Subject: Five-axis suction cup arm for our packing cells

Hello,

We build packing cells for makers of boards, lids and panels. The loading arm we need is a floor-mounted, five-axis arm with one large suction cup, about 60 a year. At present two people lift these goods all day.

The load is 5 kg, flat or gently curved, up to 600 x 400 mm. Allow 100 N at the cup for jerks. Goods lie on surfaces 300 to 600 mm above the floor, 600 to 900 mm from the turning axis, and are laid down level at any angle. Others stand upright in a rack, with their middles 700 mm up and their faces 900 mm out. The base must turn at least 300°, make half a turn loaded in 2 s, and place within 2 mm.

The base stands on a 700 mm square plinth, level with the floor, with four M20 anchors on a 560 mm circle. Our hoist limits the arm to 100 kg. Our cabinet holds the drives, control and safety relay, on 230 V. Air is 6 bar in 8 mm tube. We stock a 166 mm bellows cup with a 119 mm collar, clamped from inside.

The hall is dry but full of board dust, and the cell is fenced. Nothing loose may hang outside the arm and catch goods. A power cut must drop neither arm nor load. If the control fails at full speed, gearing and wiring must survive the end of travel. Wearing parts should be changed with the arm on its anchors.

We aim at 22,000 euros an arm without cabinet, and 40,000 for all tooling. We have turning, milling, sheet metal, welding and 3D printing in house, and the usual outside suppliers for castings, forgings, mouldings, extrusions, rubber, grinding, coating and electronics.

Regards,
Cell engineering

---

**Where the cup has to go**

The highest flat surface and the rack set the geometry. I put the shoulder axis 484 mm up and 136 mm ahead of the turning axis, with links of 440 and 466 mm. The wrist axis then reaches 136 + 440 + 466 = 1,042 mm. With the cup down on a surface at 600 mm, the wrist is 298 mm above the shoulder, and the reach is still √(906² − 298²) + 136 = 992 mm.

The near, low corner (600 mm out, 300 mm up) bends the elbow by 118° from straight; I allow 135°. The rack turns the wrist 115° outward from square to the forearm; I allow 135°.

A gantry would need posts outside a circle of 1.8 m, and the plinth is 700 mm. A SCARA arm fits the plinth but cannot face the rack. So it is a turning base, three parallel axes and a turning cup.

**The worst pose for the drives**

The hardest static pose is the whole arm level with the cup facing outward. I take 5 kg of goods at the lip, 182 mm beyond the wrist axis, 6.6 kg of wrist and cup, 8.4 kg of forearm and 17.6 kg of upper arm, the links at mid-length.

- Shoulder: 9.81 × (5 × 1.088 + 6.6 × 0.906 + 8.4 × 0.673 + 17.6 × 0.22) = 205 N m.
- Elbow: 9.81 × (5 × 0.648 + 6.6 × 0.466 + 8.4 × 0.233) = 81 N m.
- Wrist: 5 × 9.81 × 0.182 = 9 N m.

At 100 N on the cup these rise to about 260, 114 and 18 N m for a moment.

**Gearing without lost motion**

At 1,042 mm, 2 mm is 6.6 minutes of arc for all axes together. A planetary gearbox with 5 minutes of play would spend 1.5 mm of it at the base alone. I use hollow strain wave reducers with their own crossed roller bearings. At J1 to J4 their hollow middles also take the cables.

| Axis | Total ratio | Rated / peak | Static need |
|---|---|---|---|
| J1 base | 100 | 137 / 333 N m | none |
| J2 shoulder | 150 | 230 / 560 N m | 205 N m |
| J3 elbow | 100 | 137 / 333 N m | 81 N m |
| J4 wrist | 80 | 28 / 74 N m | 9 N m |
| J5 cup | 50 | 5.4 / 18 N m | none when centred |

J2 gets a 40:60 belt ahead of its 100:1 reducer. At 100:1 the 2.4 N m motor gives 240 N m before losses, too close to 205. At 150:1, 3,000 rpm still makes 120°/s.

For J1, arm and load stretched out come to about 23 kg m². With a quarter more for rotor and reducer, 137 N m gives 4.8 rad/s². Half a turn at 150°/s then takes 1.2 + 0.55 = 1.8 s. A 600 x 400 panel has 0.22 kg m² about J5, and 5.4 N m turns it briskly.

**Motors that fit inside the links**

The upper arm is 144 mm deep. An ordinary 750 W servo with brake is usually longer than that, and one in line with the reducer would block the cable passage. I build flat servos round bought frameless motors: 119 mm from shaft end to encoder for J1 to J3, and 88 mm for J4 and J5. Each lies beside its reducer and drives it by a toothed belt, except J5, which is coupled directly.

Two servo sizes for five axes serve the cost aim: 180 large and 120 small ones a year. Housings are turned and shields milled from 6061. Shafts are C45, with ground seats.

The brakes hold through the gearing: 3.2 × 150 = 480 N m at J2 against 205, and 0.6 × 80 = 48 N m at J4 against 9.

**Carrying the tilt at the base**

Stretched out, the arm tilts the base with about 256 N m. The J1 reducer's output is only 97 mm across, so its bearing would see large forces and its give would show at the cup. A bought four-point ring, 406 x 457 x 25 mm and sealed, carries the turret. A spoked drive plate takes only torque from the reducer. Two selected shims let that plate close flat, so that the two bearings are not forced against each other.

**Castings within the tooling sum**

Drum, turret, shoulder, both links and their three covers are sand-cast A356, heat-treated and machined. Dies for eight large castings would overrun 40,000 euros. Milling the upper arm body from solid would start from 635 x 218 x 118 mm, or 44 kg of aluminium. Welded from 4 mm steel, the same walls would weigh 4 × 7.85 / (4.5 × 2.7) = 2.6 times as much, which the hoist limit speaks against.

Sand casting asks for draft, rounded roots and walls of 4 to 6 mm. Stress does not set these walls. The upper arm's two side walls, 4.5 x 94 mm and 87 mm from the middle, have a second moment of 6.4 million mm⁴. Even the full 205 N m makes only 3 MPa.

The shoulder is a single cheek. The upper arm runs beside it, the forearm beside the upper arm, and the wrist comes back behind the forearm's tip, so the cup stays in the plane of the turning axis.

Flat plates are laser-cut, and the wrist housing is milled from billet. Motor covers and belt guards are sintered nylon, which needs no mould.

**Stopping when the control does not**

J1 strikes a 16 mm S355 pin on a radius of 185 mm. Peak torque loads it with 333 / 0.185 = 1.8 kN. At a lever of 29 mm that is 130 MPa in bending, which it bears. A full-speed crash bends it, and it is renewed.

Steel on steel at J2 to J4 would pass the shock into the reducers, so these meet rubber buffers 2.5 to 5° beyond the control's limits. I estimate 790 N m in the J2 reducer after a crash with a failed brake, against 1,080 allowed for a moment. J5 has no stop, since no cable passes it.

**Lines through the joints**

The cables and the air tube run up the hollow reducers in smooth sleeves, with clips on both sides of J1 to J4. Between clips they twist freely. The cable allows 360° a metre: J1 turns 170° on 0.69 m, or 246° a metre, and J4 107.5° on 0.37 m, or 291.

Couplers part the harness under the drum's dish, in the shoulder, in the upper arm and in the forearm, so each link comes off with its own loom. The ejector sits in the forearm to keep the vacuum hose short. A check valve holds the load in a power cut. Against the rack, friction of 0.3 asks for 100 / 0.3 = 333 N over the 149 mm inside the lip, or 0.19 bar of vacuum.

**Building and servicing it**

Servos are built on the bench. The J1 drive goes into the drum, then turret with shoulder and ring, the J2 carrier, upper arm, forearm, wrist and cup. Gauge pins through J1 to J4 set the encoder zeros before the last covers close.

Belts circle the harness, so each is passed over an unplugged end of it, with the arm on its anchors. A key switch and a guarded button on the drum free one brake at a time.

**Check against the brief**

- Load, 5 kg and 100 N: met on static torque, with 81 of 137 N m at J3 and 9 of 28 at J4. J2 uses 205 of 230 N m, the thinnest margin, with the upper arm's mass taken at mid-length. The J3 reducer, 3.5 kg at the elbow, can add 3.5 × 9.81 × 0.22 = 8 N m, which makes 213, still within 230. The 260 N m peak draws on its 560.
- Working area and rack: met for the cup, with 992 mm at the 600 mm surface. Laying down at any angle is missed for the largest panel 600 mm out on surfaces 450 to 600 mm up: with its diagonal toward the arm, its corner comes to 239 mm from the turning axis, and the upper arm reaches up to about 245 mm at these heights. I ask the buyer whether panels of this size may stay 620 mm out there, which puts the corner at 620 − 361 = 259 mm, clear of the arm. If not, the shoulder axis must move 20 mm toward the turning axis, which the reach of 992 mm can spare; the model below still has it at 136 mm.
- Base turn: met, 340° against 300°.
- Half turn in 2 s: 1.8 s calculated, to be tested.
- Placing within 2 mm: to be tested.
- Plinth: met, 624 mm over the flange on 700 mm; anchors on 560 mm.
- Mass: the budget is 77 kg, but the groups add up to about 88 kg. Both are under 100; to be weighed.
- Supply, air and cup: met, with 230 V motor windings, an 8 mm inlet to a 6 bar ejector, and a 106 mm plate that clamps the 119 mm collar from inside.
- Dust and loose lines: lines are inside; gaskets and seals are to be tested. The upper arm's front cover is still open to dust, by a gap of 2 mm round J2, 3 mm round J3 and 1 mm round the J2 striker, with the J3 brake and encoder behind it. The first two gaps each need a seal ring and the third needs sealant, and the open gauge pin holes in shoulder, upper arm and forearm need plugs. None of these is in the model yet.
- Power cut: met for the arm by brake torque; vacuum holding time to be tested.
- End-of-travel crash: met by calculation for J4's cables, which reach 320° a metre against 360; to be tested for the rest. The J1 pin, and the J2 buffer after a brake failure, are then renewed.
- Service on the anchors: met for belts, cup and filter; missed for the J1 servo, which does not pass the hatch, so the arm must be unbolted and slung, and for the turret's lip seal and a bent J1 pin, which need the turret lifted out of the drum. Hatch and motor bay must let the servo, 104 mm across and 119 mm tall, out sideways, and seal and pin must come out past the standing turret. How is still to be worked out, and it may make the drum taller and heavier.
- Price and tooling: not costed, so 22,000 and 40,000 euros both stay open until parts, patterns and assembly hours are priced, which must come before release. Sand castings, two servo sizes and printed covers serve them.

I also accept 24 to 26 screws in each link cover, and an inward limit of 80° at J4, with its stop lug on the forearm placed to suit. In a crash J4 runs on by about 11°; with a limit of 110° that would bring its cables to 134 / 0.37 = 362° a metre for a moment, just over what they allow. Goods are held facing down or outward, which takes little inward turn. With the cables laid untwisted at the middle of the travel, 27.5° outward, a crash ends at (107.5 + 11) / 0.37 = 320° a metre, or at 350° if J4 runs on twice as far.

The model below still has the closed-in drum. Opening it alters the casting pattern, so the arm is not released until that and the missing seals and plugs are drawn in, the costs are worked out and the buyer has answered on the 620 mm.

design.py (build123d, millimetres) builds the pieces and their assembly, and ends with product, the parts list, where each made piece names the folder of its shop programs. Its other words: bodies: what moves as one, the first standing still; joins: how the copies of a body hold; joints: a tree, each at 0 in the pose drawn; couples: gears, screws, belts and cables; cables: drawn only; order: each copy with the way it comes from, and how far; show: about six seconds of the product at work; stands: false if it is held, hung or bolted down; mounted: what a wall, door or bench holds; yearly: how many are made in a year; spec: the ratings, loads, sizes and flows of such a product; drives: what moves each axis; tools: tool points with their payload. Part 1 of 5:

FILE: design.py
"""Five-axis suction cup arm: cast links, flat servos, toothed belts and hollow strain wave reducers."""

import functools
import math
from collections import defaultdict, namedtuple

from build123d import *


UP = (Align.CENTER, Align.CENTER, Align.MIN)
DOWN = (Align.CENTER, Align.CENTER, Align.MAX)


def polar(r, angle, centre=(0, 0)):
    return centre[0] + r * math.cos(math.radians(angle)), centre[1] + r * math.sin(math.radians(angle))


def ring(pcd, count, start=0, centre=(0, 0)):
    return [polar(pcd / 2, start + 360 * k / count, centre) for k in range(count)]


def corners(length, width, centre=(0, 0)):
    return [(centre[0] + i * length / 2, centre[1] + j * width / 2) for i, j in ((1, 1), (-1, 1), (-1, -1), (1, -1))]


def lean(height, degrees=1.5):
    """How far a drafted wall leans over its height."""
    return height * math.tan(math.radians(degrees))


# ---------------------------------------------------------------- axes
BASE_TURN = -15  # the anchor lobes against the arm
J2_X, J2_Z = -136, 484
UPPER_L, FORE_L = 440, 466
J3_Z, J4_X = J2_Z + UPPER_L, J2_X - FORE_L

# ---------------------------------------------------------------- fasteners and fits
Thread = namedtuple("Thread", "pitch clear head key sink")  # ISO 4762 heads, ISO 273 holes, counterbores
M = {2.5: Thread(0.45, 2.9, 4.5, 2, 5), 3: Thread(0.5, 3.4, 5.5, 2.5, 6), 4: Thread(0.7, 4.5, 7, 3, 7.5), 5: Thread(0.8, 5.5, 8.5, 4, 9.5),
     6: Thread(1, 6.6, 10, 5, 11), 8: Thread(1.25, 9, 13, 6, 15), 10: Thread(1.5, 11, 16, 8, 22), 12: Thread(1.75, 13.5, 18, 10, 20), 16: Thread(2, 17.5, 24, 14, 26)}
G18_D, G18_PITCH, G18_CORE, G18_LENGTH = 9.73, 0.907, 8.8, 6  # G1/8 port, ISO 228
WASHERS = {5: (5.3, 10, 1), 6: (6.4, 12, 1.6)}  # ISO 7089
LEAD_IN = 0.5
EDGE_BREAK = 0.4  # the chamfer mill takes this off the cut edges that a hand meets; it is not drawn
PLAY = 0.04  # a turned spigot is this much under its bore
SHIELD_PLAY = 0.08  # of the milled spigot of a servo's shield
SLEW_PLAY, SLEW_PRESS = 0.06, 0.04  # the slewing ring's fixed race slips into the drum; its turning race is tight on the turret
DOWELS, DOWEL_TIGHT, DOWEL_SLIP, DOWEL_SLOT = {4: 10, 6: 20, 8: 24, 12: 30}, -0.02, 0.03, 2  # ISO 2338 by diameter; a second dowel only clocks, in a slot
GAUGE_D = 6  # H7 holes that line up across J1 to J4 at zero, and take a gauge pin while the encoders are set
UNION_PLAY = 0.3  # the vacuum sleeve centres itself on the spindle before it is screwed tight
REGISTER = 2.5  # depth of the recess that centres a link on a reducer's output
STOCK = 3  # left on cast faces that are machined
BLEND = 2.5  # fillet at the root of a cast boss
CLAMP_HOLE, CLAMP_SEAT = 6.8, (15, 9)  # holes and sunk seats for the screws that hold a casting on the mill
HUB_WEB = 10  # what the output screws pass through

# ---------------------------------------------------------------- bought drive units
# A reducer seats on z = 0 with its output up and its input end down.
Reducer = namedtuple("Reducer", "size ratio rated od flange pcd n m body depth out_z in_z bore shaft out_d out_pcd out_n out_m in_d in_pcd in_m pin pin_pcd back_pcd grams")
R40 = Reducer(40, 100, 265, 175, 14, 158, 12, 6, 140, 40, 30, -48, 46, 55, 118, 88, 12, 6, 64, 55, 4, 6, 88, 122, (5236, 1540, 660))
R32 = Reducer(32, 100, 137, 147, 11, 132, 12, 5, 115, 32.5, 25, -39.5, 36, 44, 97, 72, 12, 5, 54, 45, 4, 6, 72, 90, (3060, 900, 420))
R20 = Reducer(20, 80, 34, 95, 8, 84, 12, 3, 74, 25.5, 19, -31.5, 21, 26, 62, 46, 8, 4, 34, 27.5, 3, 4, 54, None, (938, 276, 120))
R14 = Reducer(14, 50, 5.4, 74, 7, 64, 8, 3, 54, 26, 19, -32.5, 14, 18, 45, 34, 8, 3, 27, 20.5, 3, 4, 34, None, (483, 142, 74))
Bearing = namedtuple("Bearing", "code bore od width")
B6000, B6001, B6002 = Bearing("6000", 10, 26, 8), Bearing("6001", 12, 28, 8), Bearing("6002", 15, 32, 9)
B6003, B6005 = Bearing("6003", 17, 35, 10), Bearing("6005", 25, 47, 12)
SLEW = Bearing("JG160XP0", 406.4, 457.2, 25.4)  # four-point thin section ring, 16 x 18 x 1 inch, sealed on both sides and greased for life
Stator = namedtuple("Stator", "od stack length gap_d bore rim")
Brake = namedtuple("Brake", "od length pcd m bore hub")
Key = namedtuple("Key", "width length in_shaft in_hub")  # DIN 6885 A
Belt = namedtuple("Belt", "pitch width land back groove groove_depth tip_round tooth tooth_h")  # HTD: the pulley's groove, then the belt's tooth
HTD5, HTD3 = Belt(5, 15, 0.57, 1.17, 3.1, 2.16, 0.48, 2.98, 2.06), Belt(3, 9, 0.38, 0.8, 1.85, 1.28, 0.3, 1.74, 1.17)
MotorPulley = namedtuple("MotorPulley", "belt teeth face flange_d flange hub_d hub")
ENCODER_D, ENCODER_H, ENCODER_BORE, ENCODER_PCD, ENCODER_THREAD = 30, 11, 6, 38, 5.5
ENCODER_EARS, ENCODER_PILOT = 60, 16
PILOT_H, PILOT_PLAY = 1.5, 0.02  # the shield centres the brake and the brake the encoder's head, which so lies within 0.1 of its disc
ENCODER_SCREWS = ring(ENCODER_PCD, 2, ENCODER_EARS)
ENCODER_PLUG, ENCODER_PLUG_Z, ENCODER_PLUG_END = (7, 10, 5), 7, 22  # 6 poles, in the side of the head
INPUT_THREAD, BACK_THREAD = 5, 8
PANEL_THREAD, PANEL_BACK, LUG_BARREL = 14, 20, (9, 9)  # M16 x 1 panel parts: thread and depth behind the panel's face
EARTH_WASHER, TERMINAL_T, TERMINAL_BARREL, TERMINAL_END, EARTH_TAP = (4.3, 8, 0.5), 0.8, 3.6, 13, 6  # an M4 earth screw's serrated washer and flat ring terminal
# Push-pull couplers break the harness before J2, J3 and J4. A socket's flange lies on a sheet wall, with its tail behind; its nose passes through, and takes nut and plug.
Coupler = namedtuple("Coupler", "name d pitch flange tail_d tail plug_d plug nut")
POWER, SIGNAL = Coupler("Power", 14, 1, 17, 12, 18, 13, 36, 17), Coupler("Signal", 10, 0.75, 12.5, 9, 16, 9, 28, 12)
COUPLER_NOSE, PLUG_IN, PANEL_NUT, UNION_FRONT = 9, 7, 4, 16

# ---------------------------------------------------------------- flat servos
# A servo's end shield lies on z = 0; housing and shaft point down, brake and encoder up.
Servo = namedtuple("Servo", "name stator od front rear shield m shaft_d shaft_end key brake brake_key pulley socket leads earth")
BIG = Servo("Large", Stator(85, 23, 34, 63, 51, 2.2), 100, B6003, B6002, 8, 4, 15, -81, Key(5, 20, 3, 2.3),
            Brake(71, 19, 64, 3, 12, 20), Key(4, 10, 2.5, 1.8), MotorPulley(HTD5, 40, 17, 70, 1.5, 40, 8), (-4, 44), (130, 140, 150, 250), (41.5, 0))
SMALL = Servo("Small", Stator(60, 10, 19, 43, 33, 1.8), 73, B6001, B6000, 6.5, 3, 10, -56.5, Key(3, 10, 1.8, 1.4),
              Brake(48, 14, 42, 2.5, 8, 14), Key(2, 8, 1.2, 1), MotorPulley(HTD3, 44, 10.3, 46, 1.2, 28, 7.5), (0, 38), (138, 175), (33, 0))
WINDING_TOP, SHIELD_SPIGOT, BEARING_LIP, END_PLAY = -5, 3, 1.5, 0.3  # the front bearing alone locates the shaft
WINDING_CAP, WINDING_GAP = 0.6, 1.5  # insulating caps cover the end turns, and stand clear of the housing
BIG_SHIELD, BIG_BOLTS, BIG_ROOM, SLIDE = 104, 84, 102, 3  # the shield is the slotted flange; at J2 the housing slides in a long hole
# The J1 and J3 servos hang in a raised bay; heights are from the reducer's seat
BAY, BAY_WALL, BAY_ROOF, BAY_TOP, BAY_WINDOW, BAY_EYE, BAY_CAM_Z = (113, 110), 5, 10, 18, 66, 94, -16
# The J1 servo is set on the anchored robot: it is clamped from above, into corner nuts that the bay keeps from turning, and drawn tight from the hatch by a jack screw
CORNER_NUT, CORNER_NUT_T, CORNER_NUT_R, CORNER_NUT_CUT, BAY_SEAT = 24, 6, 9, 6, 17
JACK_SEAT, JACK_PAD, JACK_TAP, DRUM_EARTH = 213, (12, 48, 22), 11, (-22, 0)
SMALL_FACE, SMALL_FLANGE, SMALL_FLANGE_T, SMALL_CORNER_D, SMALL_PCD, SMALL_SPIGOT = -30, 74, 5, 94, 85, 54
SMALL_SHIELD, SMALL_TAB = 76, (44, 46)  # width and reach of the tab that carries the socket
SOCKET, SOCKET_SCREWS, SOCKET_INSERT, EAR_T = (24, 14, 13), 32, (12, 9, 5), 2  # flat motor socket: 6 poles in two rows at 4 mm
PLUG_H, PLUG_END, PLUG_SCREWS, PLUG_SEAT, PLUG_TAP = 12, 16, [(-9, 4), (9, -4)], 7, 7
SOCKET_Z = SOCKET[2] + PLUG_H / 2
LEAD_HOLE, BEARING_GLUE = 4.5, 0.02
CAM_D, CAM_T, CAM_THROW, CAM_HEX, CAM_H, CAM_Y, CAM_TAP = 25, 6, 2.5, 10, 11, 38, 10.5  # the eccentric that tightens a belt


def stack_top(s):
    return WINDING_TOP - (s.stator.length - s.stator.stack) / 2


def housing_floor(s):
    return WINDING_TOP - s.stator.length - WINDING_GAP


def housing_nose(s):
    return housing_floor(s) - s.front.width - BEARING_LIP


def rear_seat(s):
    return s.rear.width - SHIELD_SPIGOT


def shield_screws(s):
    return ring((s.od + s.stator.od) / 2, 4, 45)


def brake_screws(s):
    return ring(s.brake.pcd, 3, 30)


def socket_screws(s):
    return [(s.socket[0] + i * SOCKET_SCREWS / 2, s.socket[1]) for i in (-1, 1)]


def lead_holes(s):
    """One for each phase of a large servo, or for all three of a small one; the last is the thermistor's."""
    return [polar(s.brake.od / 2 + 3, way) for way in s.leads]


def pulley_length(p):
    return p.face + 2 * p.flange + p.hub


def key_middles(s):
    """Heights of the pulley key and the brake key."""
    return s.shaft_end + 2.5 + s.key.length / 2, s.shield + 2 + s.brake_key.length / 2


# ---------------------------------------------------------------- belts
def pitch_r(belt, teeth):
    return teeth * belt.pitch / (2 * math.pi)


def belt_centres(belt, n1, n2, length):
    free = length - (n1 + n2) * belt.pitch / 2
    return (free + math.sqrt(free ** 2 - 8 * (pitch_r(belt, n1) - pitch_r(belt, n2)) ** 2)) / 4


def belt_plane(s):
    """Height of the belt's middle on a servo: the large pulley has its hub outward, the small one inward."""
    return s.shaft_end + s.pulley.flange + s.pulley.face / 2 + s.pulley.hub * (s is BIG)


J4_SEAT, PLATE_Z, PLATE_T = -32, 29, 5  # in the forearm: the reducer's seat and the motor plate
J4_MOTOR_Z = PLATE_Z + PLATE_T - SMALL_FACE
# The driven pulley is screwed to the reducer's input end; plane: the belt's middle, from the reducer's seat.
Stage = namedtuple("Stage", "reducer servo teeth length plane hub_d recess_d web link_web")
STAGE32 = Stage(R32, BIG, 40, 475, belt_plane(BIG), 58, 54, 6, HUB_WEB)
STAGE40 = Stage(R40, BIG, 60, 650, belt_plane(BIG), 84, 78, 6, HUB_WEB)
STAGE20 = Stage(R20, SMALL, 44, 822, J4_SEAT - J4_MOTOR_Z - belt_plane(SMALL), 38.5, 0, 21, 7)
PULLEY_PILOT, SLEEVE_RIM, SLEEVE_PRESS = 3, 2, {20: 0.05, 32: 0.08, 40: 0.09}
# A guard on the back of the J3 reducer shuts in belt and pulleys; its bell mouth leads the harness into the cable sleeve, and a slit lets the lines out one by one.
GUARD_WALL, GUARD_GAP, GUARD_ROOM, GUARD_TOP, GUARD_BELL, GUARD_SLIT = 2.5, 1.5, 7, -53, 13, 9
GUARD_LEGS, GUARD_LEG_D, GUARD_FOOT = (67.5, 157.5, 202.5, 292.5), 12, 4
# At J1 and J2 only a wing lies between harness and belt. Its legs stand inside the belt's loop, so that the belt comes off over it.
GUIDE_LEGS, GUIDE_WING, GUIDE_RIM, INSERT = (-22.5, 22.5), 32, 8, (6, 8)


def centres(stage):
    p = stage.servo.pulley
    return belt_centres(p.belt, stage.teeth, p.teeth, stage.length)


def teeth_span(stage):
    half = stage.servo.pulley.face / 2
    return stage.plane + half, min(stage.plane - half, stage.reducer.in_z - stage.web)


def sleeve_bore(r):
    """The hole in a link's hub that takes the cable sleeve's head."""
    return r.shaft + 2


def sleeve_span(stage):
    r = stage.reducer
    return r.out_z + stage.link_web + SLEEVE_RIM, r.in_z - stage.web - 5


def cable_bore(r):
    return r.bore - 5


def back_screws(r, ways=GUARD_LEGS + GUIDE_LEGS + (112.5, 247.5)):
    """Those of the eight tapped holes in a reducer's back that lie at these ways."""
    return [polar(r.back_pcd / 2, way) for way in ways] if r.back_pcd else []


# ---------------------------------------------------------------- harness fittings
LINES = {"J5 motor": 6, "J5 encoder": 4.5, "J4 motor": 6, "J4 encoder": 4.5, "air": 8, "valves": 5, "J3 motor": 7, "J3 encoder": 4.5, "J2 motor": 7, "J2 encoder": 4.5, "J1 motor": 7, "J1 encoder": 4.5}
CLIP_T, CLIP_LEGS, CLIP_W, CLIP_ARM = 2.3, 1.8, (14.4, 12), 7  # rubber-lined steel P-clips; the arm runs from the bundle to the screw
CLIP_OF_10, CLIP_OF_8, CLIP_OF_6, CLIP_OF_2 = 20, 18, 16, 10  # each is a little under the bundle of so many lines, and grips it
# A bracket's foot lies on z = 0 and its wall stands on x = 0; the wall is as narrow as the foot up to its neck. Seats: where each line's coupler sits, across and up.
Bracket = namedtuple("Bracket", "t bend foot wall neck screws seats")
WALL = Plane(origin=(0, 0, 0), x_dir=(0, -1, 0), z_dir=(-1, 0, 0))
LARGE_BREAK = Bracket(2, 2, (24, 44), (92, 59), 17, [(15, -14), (15, 14)], dict(zip(
    ("valves", "J5 motor", "J4 motor", "J3 motor", "air", "J5 encoder", "J4 encoder", "J3 encoder"), [(23 * k - 34.5, up) for up in (28, 47) for k in range(4)])))
SMALL_BREAK = Bracket(2, 2, (24, 30), (30, 42), 17, [(15, -9), (15, 9)], {"J5 motor": (0, 16), "J5 encoder": (0, 34)})
J1_BREAK, J1_BREAK_PLATE, J1_BREAK_SCREWS = {"J1 motor": (10, 0), "J1 encoder": (-10, 0)}, (86, 24, 2), [(-34, 0), (34, 0)]


# ---------------------------------------------------------------- base
FLANGE_R, FLANGE_RIM, FLANGE_ROOT = 312, 8, 21.5
SCALLOP_IN, SCALLOP_R, LOBE_CORNER, FLANGE_EDGE = 266, 650, 30, 3
ANCHORS, ANCHOR_D, ANCHOR_SINK, ANCHOR_SEAT = ring(560, 4), 22, 42, 8  # M20 anchors
FLOOR_DOWEL, FLOOR_DOWEL_D = polar(280, 258), 8
DRUM_R, DRUM_H, DRUM_FILLET = 250, 166, 5
DRUM_IN = 245
BAND_R, BAND_Z, BAND_EDGE = 257.5, 153, 1.5
CLAMP_H, CLAMP_SINK, CLAMP_SCREWS, CLAMP_TAP = 12, 6.5, ring(502, 36, 5), 7.5
SLEW_Z, SLEW_SHOULDER = 148.6, 222
SLEW_TOP, SLEW_SEAT = SLEW_Z + SLEW.width, SLEW.od + SLEW_PLAY
RACE_NIP = 0.35  # the drum ends this much short, so that the clamp ring bears even on a race 0.25 under width
# The drive plate closes flat on two shims, each picked by measurement from a set of 0.5 to 1.1 in steps of 0.05: the race shim leaves the race 0 to 0.05 proud, the hub shim fills its gap
SHIM_T, RACE_SHIM = 0.8, (380, 405)
DRUM_END, TURRET_END = DRUM_H - RACE_NIP, SLEW_Z + SHIM_T
J1_Z, DISH_R, DISH_T, PAD, BOSS_Z = 95, 200, 6, 2, 81  # the dish that carries the J1 drive
J1_MOTOR_WAY, PORT_WAY = 135, 62  # a service hatch faces the motor, and the connectors lie beside it
FLOOR_R, FLOOR_T, FLOOR_RECESS, FLOOR_SCREWS, FLOOR_TAP = 260, 1, 3, ring(504, 8, 22.5), 9  # the floor plate is aluminium, and grows with the drum; its screws' heads lie within the recess
PORT_FACE, PORT_Z, PORT_PAD, PORT_WINDOW, PORT_T = 253, 74, (186, 100), (150, 86), 4
PORT_SCREWS, PORT_TAP, PORT_WEB = corners(168, 84), 9, 160  # a web joins each pad to the flange
HARNESS_CUT, HARNESS_FLANGE, HARNESS_BOLTS, HARNESS_IN = (35, 48), (43, 80, 4.5), (32, 70), 26  # rectangular connector housing, size 6B
POWER_AT, SIGNAL_AT, LEVER_OUT = (-46, 0), (46, 0), 20  # their locking levers stand outward
HARNESS_SCREWS = corners(*HARNESS_BOLTS, POWER_AT) + corners(*HARNESS_BOLTS, SIGNAL_AT)
AIR_AT, EARTH_AT, PORT_HOLE = (0, 0), (0, 28), 16.2
BUTTON_AT, SELECTOR_AT, BOARD_AT = (-45, 27), (45, 27), (0, -15)  # on the service lid
# The connector plate carries the harness's first clip, so that a new J1 belt goes over plate and clip as one
CLIP_BRACKET, CLIP_BRACKET_Z, BASE_CLIP = Bracket(3, 3.75, (96, 48), (48, 22), 17, [(88, -CLIP_OF_10 / 2 - CLIP_ARM)], {}), 39, 88
CLIP_BRACKET_SCREWS = [(-14, 16), (14, 16)]
BIG_BUSH, SMALL_BUSH, BUSH_L = 50, 25, 14  # holes for the rubber cable bushes
DISH_HOLE_AT, DISH_HOLE_D, J1_WING = (92, -100), 44, 36  # over the J1 couplers, as the J1 belt lies; and how far its guard reaches
FEEDER_PAD = polar(72, J1_MOTOR_WAY + 180)  # where the casting's sprue stands
DISH_CLAMPS = ring(370, 6, 45)
BOARD_SIZE, BOARD_T, BOARD_POSTS = (128, 50), 1.6, 10  # on the back of the service lid
BOARD_SCREWS, BOARD_HOLE = corners(BOARD_SIZE[0] - 8, BOARD_SIZE[1] - 8), 3.2
CELL_X, CELL_PEG = 7.5, 2.64  # plus pin and pegs of the AA cell's holder
CELL_PEGS = [(CELL_X + 2.75, 6), (CELL_X + 49.23, -6)]
LOOM_HEADER, BUTTON_HEADER, SELECTOR_HEADER, HEADER_H = (-16, 17), (-52, 0), (-17, -19), 7  # middles of the three headers
# J2 to J4 stop on rubber buffers on steel pins. J2's rubber is of 90 Shore A, the others' of 80
Stop = namedtuple("Stop", "d height m stud")
STOP, OVERRUN = Stop(24, 22, 16, 13), 2.5  # overrun: degrees from the controller's limit to the buffer
J2_OVERRUNS = (OVERRUN, 5)  # back and forward; the forward pin keeps clear of the last head screw
Buffer = namedtuple("Buffer", "r width t free pin striker hollow")  # free: the rubber between pin and striker; hollow: how far its end wraps the striker
J2_BUFFER, J3_BUFFER, J4_BUFFER = Buffer(103, 30, 20, 36, STOP.d, STOP.d, 12), Buffer(82, 30, 25, 36, STOP.d, STOP.d, 6), Buffer(58, 16, 15, 20, 8, 14, 0)
J2_SLANT = 30  # the J2 buffer turns on its one pin: its end is slanted, so that the striker presses it against the reducer's flange
EYE_TIGHT = 0.6  # a buffer's eye grips its pin
STOP_BEAM, STOP_BEAM_Z = 26, 6  # cross beams carry the J3 pins
# J1 stops on a mild steel pin. It bears the drive's peak torque, takes a crash at full speed (99 J with the drive train) by bending 11 mm at 9 kN, and is then renewed
J1_STOP_R, J1_STOP_WAY, J1_STOP_Z, J1_STOP_BOSS, J1_STOP_RIB = 185, 90, 96, (30, 68), (80, 12, 76)  # the boss's size and foot; the rib's length, width and foot
CRASH_D, CRASH_H, CRASH_SEAT, CRASH_PRESS, KNOCK_OUT = 16, 35.5, (18, 24), 0.05, 8
BLOCK, BLOCK_NOSE, BLOCK_R, BLOCK_SCREWS = (66, 24, 8), (16, 8), 184, [(-24, 4), (24, 4)]  # under the drive plate
J1_GAUGE, J1_GAUGE_Z, GAUGE_DEPTH = (150, 30), 112, 10  # radius and way in the turret, and the top of its post in the drum

# ---------------------------------------------------------------- turret
TURRET_R, DECK_Z, DECK_EDGE, FLARE_R, TURRET_Z = 237, 250, 10, 245, 179.5
TURRET_WALL, DECK_PAD, TURRET_BORE, NECK_R = 6, 12, 190, 210
TURRET_RIBS, RIB_T, RIB_H = (20, 90, 160, 216, 264, 324), 5, 24
HATCH_D, LID_D, LID_T, LID_SCREWS = 126, 152, 2, ring(140, 4, 45)
DRIVE_T, DRIVE_SCREWS, DRIVE_TAP, DRIVE_RIM, DRIVE_EYE, SPOKE = 8, ring(393, 12, 15), 13, 189, 66, 32
HUB_D, HUB_RECESS, HUB_SPIGOT, HUB_SCREWS, HUB_TAP = 124, 84, 90, ring(109, 8, 22.5), 12
HUB_H = SLEW_Z - DRIVE_T - SHIM_T - J1_Z - R32.out_z
FOOT_SCREWS = [polar(219.5, 222 + 12 * k) for k in range(9)]
FOOT_DOWELS, DRIVE_DOWELS, HUB_DOWEL = [polar(219.5, way) for way in (228, 312)], ring(393, 2), ring(109, 1)[0]
DRIVE_DOWEL_DEPTH, DRIVE_PAD, SPOKE_WAYS = DOWELS[6] - DRIVE_T + 1, 12, (30, 120)  # at zero the J1 servo's screws lie between the spokes
DECK_HOLE, BLANK_D, BLANK_H = (95, -150), M[8].sink, 6  # blanking plugs shut the driver's holes and the gauge pin's
DECK_CLIP, DECK_BREAK = (20, DECK_HOLE[1]), (-70, -160)  # inside the shoulder; the plugs face its hand hole
LASER_SLOT = (DOWEL_SLOT, 6.2)  # for a dowel in the drive plate

# ---------------------------------------------------------------- shoulder; x as in the product, y is the height, z the depth from the back face
CHEEK_Y = -112
CHEEK_WALL, FOOT_T, FOOT_IN, FOOT_TAP = 6, 14, 206, 20
HEAD_R, HEAD_TILT, HEAD_DEPTH, HEAD_CROWN, HEAD_EDGE = 122, 25, 123, 240, 21
HEAD_STEP, HEAD_STEP_Z = 1, 60  # the line round the head is a step, which runs out at its ends, so that the pattern draws
J2 = (J2_X, J2_Z)
# Each row: its two ends on the back face; on each side, where the rounded edge starts and ends (along the row, deep); the crown's depth.
CHEEK_ROWS = [
    ((-209, 250), (209, 250), (61, 73), (63, 74.6), (61, 73), (63, 74.6), 125),
    ((-210, 288), (204, 290), (56, 73), (60, 77), (63, 74), (67, 77), 125),
    ((-213, 322), (179, 327), (45, 74), (53, 81), (55, 75), (64, 81), 125),
    ((-218, 352), (140, 370), (27, 75), (39, 88), (41, 76), (55, 87), 124),
    ((-228, 381), (91, 414), (13, 77), (26, 93), (27, 78), (43, 93), 124),
    ((-237, 404), (37, 461), (6, 78), (18, 96), (14, 79), (28, 96), 123),
    ((-242, 419), (-2, 501), (3, 79), (15, 97), (6, 79), (18, 97), 123)]
HEAD_SCREWS, HEAD_SEAT, HEAD_BOSS = [polar(92.5, 30 + 27 * k, J2) for k in range(8)], 88, 24
CARRIER_T, CARRIER_INSET = 14, 2.5
CARRIER_BOSSES = [((-192, 330), 180), ((-176, 275), 270), ((172, 275), 270), ((140, 337), 45), ((72, 403), 45), ((8, 462), 45)]  # with the way to the wall
CARRIER_SCREWS, CARRIER_TAP = [point for point, way in CARRIER_BOSSES], 13
CARRIER_DOWELS = [(-188, 258), (188, 258)]
J2_MOTOR_WAY, J2_RANGE, J2_STOP_WAY, J2_GAUGE = -48, (-45, 90), 11, (100, 34.5)  # ways from the upper arm's length, but the motor's from x
HOOD, HOOD_AT, HOOD_EDGE, HOOD_WALL = (146, 122, 48), 187, 18, 2.5  # over the J2 brake and encoder
HOOD_SCREWS = [(HOOD_AT + i * (HOOD[0] / 2 + 6), j * 30) for i, j in ((-1, -1), (-1, 1))] + [(HOOD_AT + 10, j * (HOOD[1] / 2 + 6)) for j in (-1, 1)]
CARRIER_HOLE, J2_WING = (131, 42), 84  # the J2 guard's wing points down, and carries a clip so far from the axis
CARRIER_POCKET, CARRIER_POCKET_AT, CARRIER_FLOOR = (76, 62), (108, 300), 5  # on the shoulder's side, for lightness
HAND_HOLE, HAND_HOLE_D, HAND_LID_D = (-131, 310), 76, 96  # to the J2 belt
HAND_SCREWS = ring(87, 4, 0, HAND_HOLE)

# ---------------------------------------------------------------- links; x runs from the first axis to the second, z toward the viewer
Link = namedtuple("Link", "length r1 r2 waist spaces")  # waist: radius of the hollow sides; spaces: between the cover screws of one side
UPPER, FORE = Link(UPPER_L, 109, 86, 3000, 9), Link(FORE_L, 86, 67, 2500, 8)
EDGE, SCREW_INSET, SCREW_SEAT, SCREW_SINK, COVER_TAP = 24, 6.5, 11, 8, 10.5
LINK_WALL, COVER_T, COVER_RIM, COVER_FILLET, SCREW_BOSS = 4.5, 4, 13, 8, 10
GASKET_T, GASKET_GAP = 1, 0.8  # as cut, and as squeezed
UPPER_SEAM, FORE_Y, FORE_SEAM = 48, -103, 78
J3_SEAT, WEB, WEB_T, WEB_BOSS = 28, 26, 5, 14
WEB_DISC, WEB_DISC_Z = 224, 16  # the web is twice as thick round the J2 hub
J2_FACE = -CHEEK_Y - CARRIER_T - R40.out_z
J2_HUB, J2_CUP, J2_COVER_HOLE = 126, 102, 144
WEB_HOLE, WEB_HOLE_D = (196, 14), 76
WEB_CLAMPS = [(-80, 0), (70, 62), (70, -62), (205, 62), (205, -62)]
J3_FACE = J3_SEAT + R32.out_z + FORE_Y
J3_BOSS, J3_HUB, J3_CUP, J3_COVER_HOLE = 176, 104, 85, 112
J3_SWING, J3_GAUGE = 135, 52  # swing: each way from straight; the gauge holes lie so far along both links
J3_KEEPER, J3_TAB = 63, 13  # a dowel in a tab keeps the J3 buffer from turning on its pin
# The J2 striker is pressed into a boss that stands out of the hub, and passes through the front cover
STRIKER_SEAT, STRIKER_OUT, STRIKER_BORE, STRIKER_PRESS, STRIKER_BOSS, STRIKER_RIB, STRIKER_Z = 32, 30, 12, 0.05, 50, 32, 66
DOWEL_INSET, DOWEL_BOSS, DOWEL_PAD, FAR_DOWEL = 20, 30, 26, 98  # a dowel at the end of its beam takes the J3 stop's force from the front cover into the upper arm
UPPER_CLIP, ELBOW_CLIP, UPPER_BREAK = (60, 0, -6), (232, -30, -22), (135, 0, 14)  # seats of the fittings behind the web
FORE_FLOOR, J4_BOSS, J4_BOSS_T = 5, 98, 16
LEDGE_W, LEDGE_DEPTH, LUG_DEPTH, RUN_OUT = 10, 14, 25, 30  # a ledge along the forearm's rim feeds its short screw bosses; both run out into the wall at these depths
J4_RANGE, J4_STOP_WAY, J4_PINS, J4_GAUGE = (-135, 80), 46, 7, (-40, 40)  # as the forearm sees them from the wrist's axis; two dowels hold the buffer, so many degrees to each side
LUG_W, LUG_R, LUG_Z = 12, 57, -46  # two lugs behind the forearm's tip meet the wrist's buffer
J4_MOTOR_X = FORE_L - centres(STAGE20)
PLATE, PLATE_BOLTS = (80, 108), corners(54, 94)
J4_CAM = (J4_MOTOR_X + PLATE[0] / 2 + CAM_D / 2, -CAM_Y)
EJECTOR, EJECTOR_X, EJECTOR_Z, EJECTOR_SCREWS = (76, 28, 26), 315, 24, [(-26, 9), (26, -9)]
EJECTOR_PORT_Z, EJECTOR_SOCKET = 18, (-30, -4, 42)
FORE_CLIP, TIP_CLIP, FORE_BREAK = (178, 46.5, 40), (328, 33, 44), (248, 38, 30)  # seats of the fittings
VENT_AT, VENT_BOSS, VENT_GROOVE = (EJECTOR_X, 0), 22, (12, 17.4, 1.5)  # the ejector's exhaust sits on this boss with an O-ring 12 x 2, and blows out through the floor
CAP_R, CAP_IN, CAP_EAR, CAP_T, CAP_HOLE = 43, 34, 4, 2, 54
CAP_SCREWS, CAP_RING_SCREWS = ring(66, 4, 0, (FORE_L, 0)), ring(77, 4, 45, (FORE_L, 0))

# ---------------------------------------------------------------- wrist; the origin is where J4 crosses J5
CUBE, CUBE_EDGE, CUBE_TOP, NECK_D, NECK_END = 108, 8, 46, 104, -102
WRIST_BORE, WRIST_FACE = 76, FORE_Y - J4_SEAT + R20.out_z
WRIST_POCKET, WRIST_POCKET_Z, WRIST_POCKET_Y, WRIST_POCKET_R, WRIST_SPOT, WRIST_SINK = (84, 76), -4, -32, 10, 50, 11
WRIST_LID, WRIST_LID_SCREWS = (92, 97), corners(68, 87)
CABLE_NOTCH, CABLE_NOTCH_D = (-43.5, 0), 15
COVER_TOP, COVER_EDGE, FLUTE_AT, FLUTE_R, FLUTE_EDGE, FLUTE_BLEND = 182, 6, 52, 10, 7, 1.5
COVER_FOOT = 5  # the cover parts from the housing under this foot, so that the J5 servo can go in
COVER_SCREWS = corners(97, 97)
BOX, BOX_Z, BOX_EDGE, BOX_BLEND = (58, 16, 78), 131, 5, 3
GEAR_FLANGE_H, GEAR_HOLE, WRIST_CLIP = 56.5, 5.8, (-35, 0, 26)  # the J5 cables are clipped to a flat on the gear flange
COUPLING_D, COUPLING_T, COUPLING_SEAT = 32, 11, 8
J5_FACE = CUBE_TOP - R14.out_z
SPINDLE_FLANGE, SPINDLE_FLANGE_T, SPINDLE_END, SPINDLE_BORE, SPINDLE_SCREWS = 50, 6, -127, 7, ring(16.5, 4, 45)
SPINDLE_RING_Z, SPINDLE_GROOVE = -115, (21.9, 2.5)  # for an O-ring 21 x 2, beyond the ends of the screw holes
UNION_D, UNION_END, UNION_BODY, UNION_TOP, UNION_SCREWS = 100, -110, 72, -67, ring(89, 6, 0)
UNION_SEAL, UNION_PORT, UNION_PORT_Z, UNION_BEARING_Z = (25, 40, 7), (0, -27), -80.5, -106
CIRCLIP = (47, 1.75, 49.5, 2)  # DIN 472: bore, thickness, groove, and its width, which is 2 for the standard's 1.85
HOLDER_NECK, HOLDER_TOP, HOLDER_D, HOLDER_Z, HOLDER_END = 76, -111, 126, -120, -139
HOLDER_WEB, HOLDER_RECESS, FILTER_D, FILTER_T, CUP_SEAT = 6, 40, 50, 1, 80
MARK_D, MARK_DEPTH = 3, 1.5  # two spots at the back line up at J5's zero
CUP_FLANGE, CUP_PLATE_D, CUP_PLATE_T, CUP_SCREWS = 3, 106, 3, ring(66, 6)
CUP_COLLAR, CUP_COLLAR_Z, CUP_FOLD, CUP_FOLD_Z, CUP_WAIST, CUP_WAIST_Z, CUP_LIP, CUP_LIP_Z = 119, -148, 166, -158, 128, -174, 155, -182


# ================================================================ features
def turned(*profile, mode=Mode.ADD):
    """Revolves a profile of (radius, height) about z."""
    with BuildSketch(Plane.XZ) as section:
        Polygon(*profile, align=None)
    revolve(section.sketch, axis=Axis.Z, mode=mode)


def on(points, z, way=-1):
    """Places at height z whose own -z points into the material: down, or up if way is 1."""
    return Locations(*[Location((x, y, z), (180 if way > 0 else 0, 0, 0)) for x, y in points])


def drilled(points, z, d, depth, way=-1):
    with on(points, z, way):
        Cylinder(d / 2, depth, align=DOWN, mode=Mode.SUBTRACT)


def tapped(points, z, m, depth, way=-1):
    """Blind threads; the tap drill goes two pitches deeper."""
    drilled(points, z, m, depth, way)
    drilled(points, z, m - M[m].pitch, depth + 2 * M[m].pitch, way)


def drill_points(points, z, d, angle, way=-1):
    with on(points, z, way):
        Cone(0, d / 2, lean(d / 2, 90 - angle / 2), align=DOWN, mode=Mode.SUBTRACT)


def zero_mark():
    drilled([(0, 0)], 0, MARK_D, MARK_DEPTH)
    drill_points([(0, 0)], -MARK_DEPTH, MARK_D, 118)


def dowel_holes(points, z, d, fit, depth=None, way=-1):
    """Reamed holes; a blind one is 1 deeper than half its dowel."""
    drilled(points, z, d + fit, depth or DOWELS[d] / 2 + 1, way)


def clocking_slot(point, d, z, depth, way):
    """A slot that points at the axis: the register centres a link on its reducer, and the output's dowel only clocks it."""
    slot = sketch_of(SlotCenterToCenter, DOWEL_SLOT, d + DOWEL_SLIP, math.degrees(math.atan2(point[1], point[0])))
    slab(Pos(*point) * slot, z, z + way * depth, mode=Mode.SUBTRACT)


def dowel_pair(points, z, d, way=-1):
    """A slip hole for the first dowel, and a slot along x for the second."""
    dowel_holes(points[:1], z, d, DOWEL_SLIP, way=way)
    slab(Pos(*points[1]) * sketch_of(SlotCenterToCenter, DOWEL_SLOT, d + DOWEL_SLIP), z, z + way * (DOWELS[d] / 2 + 1), mode=Mode.SUBTRACT)


def mouth(centre, z, d, way=-1):
    """Lead-in chamfer of a bore."""
    with on([centre], z, way):
        Cone(d / 2 - 0.2, d / 2 + LEAD_IN, LEAD_IN + 0.2, align=DOWN, mode=Mode.SUBTRACT)


def bosses(points, z_root, z_top, d, mode=Mode.ADD):
    """Drafted cast bosses, d across at the top."""
    height = abs(z_top - z_root)
    with on(points, z_top, -1 if z_top > z_root else 1):
        Cone(d / 2 + lean(height), d / 2, height, align=DOWN, mode=mode)


def posts(points, z_face, z_top, d, mode=Mode.ADD):
    """Drafted cast bosses that blend into the face that they stand on."""
    height = abs(z_top - z_face)
    root = d / 2 + lean(height)
    with BuildPart(mode=Mode.PRIVATE) as post:
        with BuildSketch(Plane.XZ) as section:
            Polygon((0, 0), (d / 2, 0), (root, -height), (root + BLEND + 0.3, -height), (root + BLEND + 0.3, -height - 1), (0, -height - 1), align=None)
            fillet(section.vertices().sort_by_distance((root, -height))[0], BLEND)
        revolve(axis=Axis.Z)
    with on(points, z_top, -1 if z_top > z_face else 1):
        add(post.part, mode=mode)


def cross_rib(centre, angle, length, width, z_face, z_top, mode=Mode.ADD):
    """A drafted cast rib with round ends, blended into the face that it stands on."""
    height = abs(z_top - z_face)
    root = width + 2 * lean(height)
    with BuildPart(mode=Mode.PRIVATE) as rib:
        slab(sketch_of(SlotCenterToCenter, length, root), -height, 0, 1.5)
        slab(sketch_of(SlotCenterToCenter, length, root + 2 * BLEND + 0.6), -height - 1, -height)
        fillet(rib.faces().filter_by(Plane.XY).sort_by(Axis.Z)[1].inner_wires()[0].edges(), BLEND)
    with on([centre], z_top, -1 if z_top > z_face else 1):
        add(rib.part, rotation=(0, 0, angle), mode=mode)


def swung(points, angle, centre=(0, 0)):
    """Points given along a belt's direction, turned into their piece."""
    return [polar(math.hypot(x, y), angle + math.degrees(math.atan2(y, x)), centre) for x, y in points]


def slab(sketch, z0, z1, taper=0, mode=Mode.ADD):
    """A sketch extruded from z0 to z1; with a taper it narrows toward z1."""
    solid = extrude(sketch, amount=abs(z1 - z0), dir=(0, 0, 1), taper=taper, mode=Mode.PRIVATE)
    add(Pos(0, 0, z0) * (solid if z1 > z0 else solid.mirror(Plane.XY)), mode=mode)


def rounded_box(size, radius, centre=(0, 0), angle=0):
    return Pos(*centre) * Rot(0, 0, angle) * sketch_of(RectangleRounded, size[0], size[1], radius)


def sketch_of(shape, *sizes):
    with BuildSketch(mode=Mode.PRIVATE) as sketch:
        shape(*sizes)
    return sketch.sketch


def motor_room(centre, angle):
    """The long hole in which a large servo slides."""
    return Pos(*centre) * Rot(0, 0, angle) * sketch_of(SlotCenterToCenter, 2 * SLIDE, BIG_ROOM)


BAY_CAM = (centres(STAGE32) - (BIG.od + CAM_D) / 2, 0)  # bears on the servo's housing
CARRIER_CAM = (centres(STAGE40) - (BIG_SHIELD + CAM_D) / 2, -CAM_Y)  # bears on the servo's shield


def stage_holes(stage, cam, angle, centre=(0, 0)):
    """Where a large servo's centre, its four bolts and its tension cam lie."""
    motor = (centres(stage), 0)
    return swung([motor], angle, centre)[0], swung(corners(BIG_BOLTS, BIG_BOLTS, motor), angle, centre), swung([cam], angle, centre)[0]


def bay_outside():
    """A servo's bay as one drafted block, which runs into the reducer's pad."""
    with BuildPart() as bay:
        slab(rounded_box((BAY[0] + 3 * BAY_WALL + 1, BAY[1] + 2 * BAY_WALL + 1), 14, (centres(STAGE32) - BAY_WALL / 2, 0)), -PAD - 1, BAY_TOP, 1.5)
    return bay.part


def bay_hollow(stock=0):
    """The room for the shield, less the four posts that it is screwed to, and the window for brake and socket."""
    motor = (centres(STAGE32), 0)
    with BuildPart() as hollow:
        slab(rounded_box(BAY, 9, motor), -BAY_TOP, BAY_ROOF)
        bosses(corners(BIG_BOLTS, BIG_BOLTS, motor), BAY_ROOF + 1, BIG.shield - stock, 16, Mode.SUBTRACT)
        slab(rounded_box((BAY_WINDOW, BAY[1]), 9, motor), BAY_ROOF, BAY_TOP)
        slab(Pos(*motor) * sketch_of(SlotCenterToCenter, 2 * SLIDE, BAY_EYE), BAY_ROOF, BAY_TOP)
    return hollow.part


def clip_screw(size):
    return size / 2 + CLIP_ARM


def flange_bolts(r, centre=(0, 0), angle=0):
    return ring(r.pcd, r.n, angle, centre)


def output_pin(r, angle=0):
    """The dowel that clocks a link on a reducer's output, half way between two of its screws."""
    return polar(r.pin_pcd / 2, angle + 180 / r.out_n)


def buffer_way(b):
    """The angle from a buffer's pin to the striker that just touches it."""
    return math.degrees((b.pin / 2 + b.free + b.striker / 2) / b.r)


def buffer_outline(b, pins, sides, slant=0):
    """An arc of rubber with eyes for its pins, at these ways, and an arm to each of the sides. A slanted end is flat, and longer on the inside."""
    arm = math.degrees((b.pin / 2 + b.free + b.hollow) / b.r)
    first, last = min(pins) - arm * (-1 in sides), max(pins) + arm * (1 in sides)
    with BuildSketch(mode=Mode.PRIVATE) as outline:
        with BuildLine():
            inner, outer = [CenterArc((0, 0), b.r + side * b.width / 2, first, last - first) for side in (-1, 1)]
            Line(inner @ 0, outer @ 0)
            Line(inner @ 1, outer @ 1)
        make_face()
        with Locations(*[polar(b.r, way) for way in pins]):
            Circle(b.width / 2)
            Circle((b.pin - EYE_TIGHT) / 2, mode=Mode.SUBTRACT)
        if slant:
            with Locations(Pos(*polar(b.r, buffer_way(b))) * Rot(0, 0, buffer_way(b) - slant) * Pos(0, -b.striker / 2)):
                Rectangle(2 * b.width, b.width, align=(Align.CENTER, Align.MIN), mode=Mode.SUBTRACT)
        elif b.hollow:
            with Locations(*[polar(b.r, side * buffer_way(b)) for side in sides]):
                Circle(b.striker / 2, mode=Mode.SUBTRACT)
    return outline.sketch


def coupler(line):
    """The kind of coupler in a line; the air line has a bulkhead union."""
    return None if line == "air" else POWER if line.endswith("motor") else SIGNAL


def coupler_holes(seats, t):
    for line, at in seats.items():
        drilled([at], 0, coupler(line).d + 0.2 if coupler(line) else PORT_HOLE, t)


def bracket(b, m, wall_screws=()):
    (length, width), (across, height) = b.foot, b.wall
    with BuildPart() as part:
        with BuildSketch(Plane.XZ) as section:
            Polygon((0, 0), (length, 0), (length, b.t), (b.t, b.t), (b.t, height), (0, height), align=None)
            fillet(section.vertices().sort_by_distance((b.t, b.t))[0], b.bend)
            fillet(section.vertices().sort_by_distance((0, 0))[0], b.bend + b.t)
        extrude(amount=width / 2, both=True)
        if across > width:
            with BuildSketch(WALL), Locations((0, (height + b.neck) / 2)):
                RectangleRounded(across, height - b.neck, 4)
            extrude(amount=-b.t)
        drilled(b.screws, b.t, M[m].clear, b.t)
        with Locations(WALL):
            coupler_holes(b.seats, b.t)
            if wall_screws:
                drilled(wall_screws, 0, M[4].clear, b.t)
    return part.part


def make_large_break_bracket():
    return bracket(LARGE_BREAK, 4)


def make_small_break_bracket():
    return bracket(SMALL_BREAK, 4)


def make_clip_bracket():
    return bracket(CLIP_BRACKET, 5, CLIP_BRACKET_SCREWS)


def make_coupler_plate():
    length, width, t = J1_BREAK_PLATE
    with BuildPart() as plate:
        slab(sketch_of(SlotOverall, length, width), -t, 0)
        coupler_holes(J1_BREAK, t)
        drilled(J1_BREAK_SCREWS, 0, M[5].clear, t)
    return plate.part


# ================================================================ base
J1_MOTOR, J1_MOTOR_BOLTS = stage_holes(STAGE32, BAY_CAM, J1_MOTOR_WAY)[:2]
J1_BAY, J1_STOP = Location((0, 0, J1_Z), J1_MOTOR_WAY), polar(J1_STOP_R, J1_STOP_WAY)
PORT, HATCH = (Plane(origin=(*polar(PORT_FACE, way), PORT_Z), x_dir=(*polar(1, way + 90), 0), z_dir=(*polar(1, way), 0)) for way in (PORT_WAY, J1_MOTOR_WAY))
JACK = HATCH.offset(JACK_SEAT - PORT_FACE).shift_origin((*polar(JACK_SEAT, J1_MOTOR_WAY), J1_Z + BIG.shield / 2))
DISH_HOLE = swung([DISH_HOLE_AT], J1_MOTOR_WAY)[0]
DISH_POSTS = swung(J1_BREAK_SCREWS, J1_MOTOR_WAY, DISH_HOLE)  # for the coupler plate
DISH_GAUGE, DRIVE_GAUGE = polar(J1_GAUGE[0], J1_GAUGE[1] - BASE_TURN), polar(*J1_GAUGE)


def base_outside(stock=0):
    """Flange, drum and band as one solid, with the pads for connector plate and service lid."""
    rim = [(BAND_R, DRUM_END + stock)] if stock else [(BAND_R, DRUM_END - BAND_EDGE), (BAND_R - BAND_EDGE, DRUM_END)]
    with BuildSketch() as lobes:
        Circle(FLANGE_R + lean(stock))
        with PolarLocations(SCALLOP_IN + SCALLOP_R, 4, 45):
            Circle(SCALLOP_R - lean(stock), mode=Mode.SUBTRACT)
        fillet(lobes.vertices(), LOBE_CORNER + lean(stock))
    with BuildPart() as base:
        with BuildSketch(Plane.XZ) as section:
            Polygon((0, -stock), (FLANGE_R + 1, -stock), (FLANGE_R + 1, FLANGE_RIM), (DRUM_R, FLANGE_ROOT), (DRUM_R, BAND_Z), (BAND_R, BAND_Z), *rim, (0, DRUM_END + stock), align=None)
            fillet([v for v in section.vertices() if abs(v.Y - FLANGE_ROOT) < 0.1], DRUM_FILLET)
        revolve(axis=Axis.Z)
        slab(lobes.sketch, -stock, DRUM_H + STOCK, 1.5, Mode.INTERSECT)
        fillet([edge for edge in base.edges() if all((edge @ t).Z > 1 and math.hypot((edge @ t).X, (edge @ t).Y) > BAND_R + 1 for t in (0, 1))], FLANGE_EDGE)
        for plane in (PORT, HATCH):
            with BuildSketch(plane):
                RectangleRounded(*PORT_PAD, 8)
                Rectangle(PORT_WEB, PORT_Z - FLANGE_RIM, align=(Align.CENTER, Align.MAX))
            extrude(amount=-24)
    return base.part

def base_rooms(stock=0):
    """The hollows under and over the dish, less pads and bosses, and the two windows; stock is left on the faces that are machined."""
    dish, slot_top = J1_Z - PAD, SLEW_Z - 6
    with BuildPart() as under:
        with BuildSketch(Plane.XZ) as section:
            Polygon((0, -10), (DRUM_IN + lean(10, 1.2), -10), (DRUM_IN - lean(slot_top, 1.2), slot_top), (SLEW_SHOULDER + 7, slot_top), (DISH_R + 4, dish - DISH_T), (0, dish - DISH_T), align=None)
            fillet([v for v in section.vertices() if v.X > 1 and v.Y > 0], 5)
        revolve(axis=Axis.Z)
        posts([(0, 0)], dish - DISH_T, BOSS_Z, R32.od + 2, Mode.SUBTRACT)
        with Locations(J1_BAY), Locations((JACK_SEAT, DRUM_EARTH[0] / 2 - 3, -PAD - DISH_T)):
            Box(*JACK_PAD, align=(Align.MAX, Align.CENTER, Align.MIN), mode=Mode.SUBTRACT)
        posts(DISH_POSTS, dish - DISH_T, BOSS_Z - stock, 12, Mode.SUBTRACT)
        cross_rib(J1_STOP, J1_STOP_WAY + 90, *J1_STOP_RIB[:2], dish - DISH_T, J1_STOP_RIB[2], Mode.SUBTRACT)
        bosses([J1_STOP], dish - 1, J1_STOP_BOSS[1], J1_STOP_BOSS[0], Mode.SUBTRACT)
        with Locations(J1_BAY):
            add(bay_hollow(stock))
    with BuildPart() as above:
        turned((0, dish), (DISH_R, dish), (SLEW_SHOULDER - 0.3, SLEW_Z - 9), (SLEW_SHOULDER, SLEW_Z + stock), (SLEW_SEAT / 2 - stock - lean(20) * bool(stock), SLEW_Z + stock),
               (SLEW_SEAT / 2 - stock, DRUM_H + 10), (0, DRUM_H + 10))
        bosses([(0, 0)], dish - 1, J1_Z + stock, R32.od - 1, Mode.SUBTRACT)
        bosses([FEEDER_PAD], dish - 1, J1_Z + stock, 34, Mode.SUBTRACT)
        with Locations(J1_BAY):
            add(bay_outside(), mode=Mode.SUBTRACT)
        bosses([J1_STOP], dish - 1, J1_STOP_Z + stock, J1_STOP_BOSS[0] - 2, Mode.SUBTRACT)
        posts([DISH_GAUGE], dish, J1_GAUGE_Z, 14, Mode.SUBTRACT)
    windows = [extrude(plane.offset(1) * rounded_box(PORT_WINDOW, 10), -30, mode=Mode.PRIVATE) for plane in (PORT, HATCH)]
    return [under.part, above.part, *windows]


def make_base_drum():
    with BuildPart() as base:
        add(base_outside())
        add(base_rooms(), mode=Mode.SUBTRACT)
        mouth((0, 0), DRUM_END, SLEW_SEAT)
        drilled([(0, 0)], 0, 2 * FLOOR_R + 1, FLOOR_RECESS, 1)
        tapped(FLOOR_SCREWS, FLOOR_RECESS, 3, FLOOR_TAP, 1)
        drilled(ANCHORS, 0, ANCHOR_D, FLANGE_ROOT, 1)
        drilled(ANCHORS, ANCHOR_SEAT, ANCHOR_SINK, FLANGE_ROOT, 1)
        drilled([FLOOR_DOWEL], 0, FLOOR_DOWEL_D, FLANGE_ROOT, 1)
        tapped(CLAMP_SCREWS, DRUM_END, 4, CLAMP_TAP)
        drilled([(0, 0)], J1_Z, R32.od + 2, BAY_TOP, 1)
        drilled([(0, 0)], J1_Z, R32.body, J1_Z - BOSS_Z)
        mouth((0, 0), J1_Z, R32.body)
        drilled([DISH_HOLE], J1_Z, DISH_HOLE_D, J1_Z - BOSS_Z)
        drilled(DISH_CLAMPS, J1_Z, CLAMP_HOLE, J1_Z - BOSS_Z)
        drilled(flange_bolts(R32, angle=J1_MOTOR_WAY) + DISH_POSTS, J1_Z, 5, J1_Z - BOSS_Z)
        drilled(J1_MOTOR_BOLTS, J1_Z, M[6].clear, BAY_TOP, 1)
        drilled(J1_MOTOR_BOLTS, J1_Z + BAY_SEAT, M[6].sink + 2, BAY_TOP, 1)
        with Locations(JACK):
            drilled([(0, 0)], 0, M[4].clear, JACK_SEAT - centres(STAGE32) - BAY[0] / 2)
            tapped([DRUM_EARTH], 0, 4, PORT_TAP)
        drilled([J1_STOP], J1_STOP_Z, *CRASH_SEAT)
        drilled([J1_STOP], J1_STOP_Z, KNOCK_OUT, J1_STOP_Z - J1_STOP_BOSS[1])
        mouth(J1_STOP, J1_STOP_Z, CRASH_SEAT[0])
        drilled([DISH_GAUGE], J1_GAUGE_Z, GAUGE_D, GAUGE_DEPTH)
        with Locations(PORT, HATCH):
            tapped(PORT_SCREWS, 0, 4, PORT_TAP)
    return base.part


def make_corner_nut():
    with BuildPart() as plate:
        with BuildSketch() as outline:
            Rectangle(CORNER_NUT, CORNER_NUT)
            fillet(outline.vertices().sort_by_distance((CORNER_NUT, CORNER_NUT))[0], CORNER_NUT_R)
            with Locations(polar(CORNER_NUT_CUT + CORNER_NUT / 2, 225)):  # clears the servo's housing
                Rectangle(CORNER_NUT, 2 * CORNER_NUT, rotation=45, mode=Mode.SUBTRACT)
        extrude(amount=CORNER_NUT_T)
        drilled([(0, 0)], CORNER_NUT_T, 6, CORNER_NUT_T)
    return plate.part


def crash_pin_profile():
    r, seat, depth = CRASH_D / 2, (CRASH_SEAT[0] + CRASH_PRESS) / 2, CRASH_SEAT[1]
    return [(0, -depth), (seat - 0.5, -depth), (seat, 1.5 - depth), (seat, 0), (r, 3), (r, CRASH_H - 0.5), (r - 0.5, CRASH_H), (0, CRASH_H)]


def make_crash_pin():
    with BuildPart() as pin:
        turned(*crash_pin_profile())
    return pin.part


def make_floor_plate():
    with BuildPart() as plate:
        Cylinder(FLOOR_R, FLOOR_T, align=UP)
        drilled(FLOOR_SCREWS, FLOOR_T, M[3].clear, FLOOR_T)
    return plate.part


CLIP_BRACKET_BOLTS = [(x, y + CLIP_BRACKET_Z - PORT_Z) for x, y in CLIP_BRACKET_SCREWS]
BOARD_BOLTS = [(BOARD_AT[0] + x, BOARD_AT[1] + y) for x, y in BOARD_SCREWS]


def make_connector_plate():
    with BuildPart() as plate:
        with BuildSketch():
            RectangleRounded(*PORT_PAD, 8)
            with Locations(POWER_AT, SIGNAL_AT):
                RectangleRounded(HARNESS_CUT[0] + 0.6, HARNESS_CUT[1] + 0.6, 3, mode=Mode.SUBTRACT)
        extrude(amount=PORT_T)
        for points, d in ((PORT_SCREWS, M[4].clear), (HARNESS_SCREWS + CLIP_BRACKET_BOLTS, 4), ([AIR_AT], PORT_HOLE), ([EARTH_AT], M[5].clear)):
            drilled(points, PORT_T, d, PORT_T)
    return plate.part


def make_service_lid():
    with BuildPart() as lid:
        slab(rounded_box(PORT_PAD, 8), 0, LID_T)
        drilled(PORT_SCREWS, LID_T, M[4].clear, LID_T)
        drilled(BOARD_BOLTS, LID_T, M[3].clear, LID_T)
        drilled([BUTTON_AT, SELECTOR_AT], LID_T, PORT_HOLE, LID_T)
    return lid.part


def make_junction_board():
    with BuildPart() as board:
        Box(*BOARD_SIZE, BOARD_T, align=UP)
        drilled(BOARD_SCREWS, BOARD_T, BOARD_HOLE, BOARD_T)
        drilled(CELL_PEGS, BOARD_T, CELL_PEG, BOARD_T)
    return board.part


def make_bearing_clamp_ring():
    step, bore = SLEW_TOP - DRUM_H, SLEW.od / 2 + 0.1
    with BuildPart() as clamp:
        turned((bore, 0), (BAND_R - 1, 0), (BAND_R, 1), (BAND_R, CLAMP_H - 1), (BAND_R - 1, CLAMP_H), (SLEW_SHOULDER, CLAMP_H), (SLEW_SHOULDER, step), (bore, step))
        mouth((0, 0), 0, 2 * bore, 1)
        drilled(CLAMP_SCREWS, CLAMP_H, M[4].clear, CLAMP_H)
        drilled(CLAMP_SCREWS, CLAMP_H, M[4].sink, CLAMP_SINK)
    return clamp.part


# ================================================================ turret
FOOT_SEAT, SLEW_SPIGOT, SEAL_LEAD_IN = DECK_Z - DECK_PAD + 0.5, SLEW.bore + SLEW_PRESS, 0.8
DECK_BLANKS = [DRIVE_GAUGE] + swung(J1_MOTOR_BOLTS, BASE_TURN)  # for the gauge pin, and for the driver of the J1 servo's screws
DECK_BREAK_SCREWS, DECK_CLIP_SCREW = swung(LARGE_BREAK.screws, 180, DECK_BREAK), (DECK_CLIP[0], DECK_CLIP[1] - clip_screw(CLIP_OF_10))


def turret_outside(stock=0):
    spigot, low = SLEW_SPIGOT / 2, TURRET_Z - stock
    under = [(spigot + stock, TURRET_END - stock), (NECK_R + stock, SLEW_TOP - stock), (NECK_R + stock + 0.2, low)] if stock else [
        (spigot - LEAD_IN, TURRET_END), (spigot, TURRET_END + LEAD_IN), (spigot, SLEW_TOP), (NECK_R - SEAL_LEAD_IN, SLEW_TOP), (NECK_R, SLEW_TOP + SEAL_LEAD_IN), (NECK_R, low)]
    skirt = TURRET_R + lean(DECK_Z - TURRET_Z - 3, 1.05)
    with BuildPart() as rounding:  # the deck's edge is rounded only behind the cheek
        with BuildSketch(Plane.XZ):
            with BuildLine():
                start, end = (TURRET_R + 0.6, DECK_Z - DECK_EDGE - 1), (TURRET_R - DECK_EDGE - 1, DECK_Z + 0.4)
                RadiusArc(start, end, -DECK_EDGE - 2)
                Polyline(end, (end[0] - 1, DECK_Z + 8), (FLARE_R, DECK_Z + 8), (FLARE_R, start[1]), start)
            make_face()
        revolve(axis=Axis.Z)
        with BuildSketch(Plane.YZ) as behind:
            Polygon((CHEEK_Y - 1, DECK_Z + 20), (CHEEK_Y, DECK_Z - DECK_EDGE - 2), (2 * FLARE_R, DECK_Z - DECK_EDGE - 2), (2 * FLARE_R, DECK_Z + 20), align=None)
            fillet(behind.vertices().sort_by_distance((CHEEK_Y, DECK_Z - DECK_EDGE))[0], DECK_EDGE)
        extrude(amount=2 * FLARE_R, both=True, mode=Mode.INTERSECT)
    with BuildPart() as turret:
        with BuildSketch(Plane.XZ) as section:
            Polygon((0, TURRET_END - stock), *under, (FLARE_R + lean(2 + stock), low), (FLARE_R, TURRET_Z + 2), (skirt, TURRET_Z + 3),
                    (TURRET_R - lean(stock, 1.05), DECK_Z + stock), (0, DECK_Z + stock), align=None)
            fillet(section.vertices().sort_by_distance((skirt, TURRET_Z + 3))[0], 6)
        revolve(axis=Axis.Z)
        add(rounding.part, mode=Mode.SUBTRACT)
    return turret.part


def turret_room():
    """The core: the hollow under the deck, less the ribs and the pads for shoulder and hatch."""
    inside, floor, ceiling = TURRET_R - TURRET_WALL + 0.5, TURRET_Z + 7, DECK_Z - TURRET_WALL
    with BuildPart() as room:
        with BuildSketch(Plane.XZ) as section:
            Polygon((0, SLEW_Z - 40), (TURRET_BORE - 1, SLEW_Z - 40), (TURRET_BORE + 0.5, floor), (inside + 0.5, floor), (inside - 0.5, ceiling), (0, ceiling), align=None)
            fillet([v for v in section.vertices() if v.X > 1 and v.Y > SLEW_Z], 4)
        revolve(axis=Axis.Z)
        with Locations((0, CHEEK_Y + 10, DECK_Z - DECK_PAD)):
            Box(2 * FLARE_R, FLARE_R, DECK_PAD, align=(Align.CENTER, Align.MAX, Align.MIN), mode=Mode.SUBTRACT)
        posts([(0, 0)], ceiling, DECK_Z - DECK_PAD, LID_D, Mode.SUBTRACT)
        with Locations(*[Location((*polar(LID_D / 2 - 4, a), DECK_Z - RIB_H), (0, 0, a)) for a in TURRET_RIBS]):
            Box(TURRET_R, RIB_T, RIB_H, align=(Align.MIN, Align.CENTER, Align.MIN), mode=Mode.SUBTRACT)
    return room.part
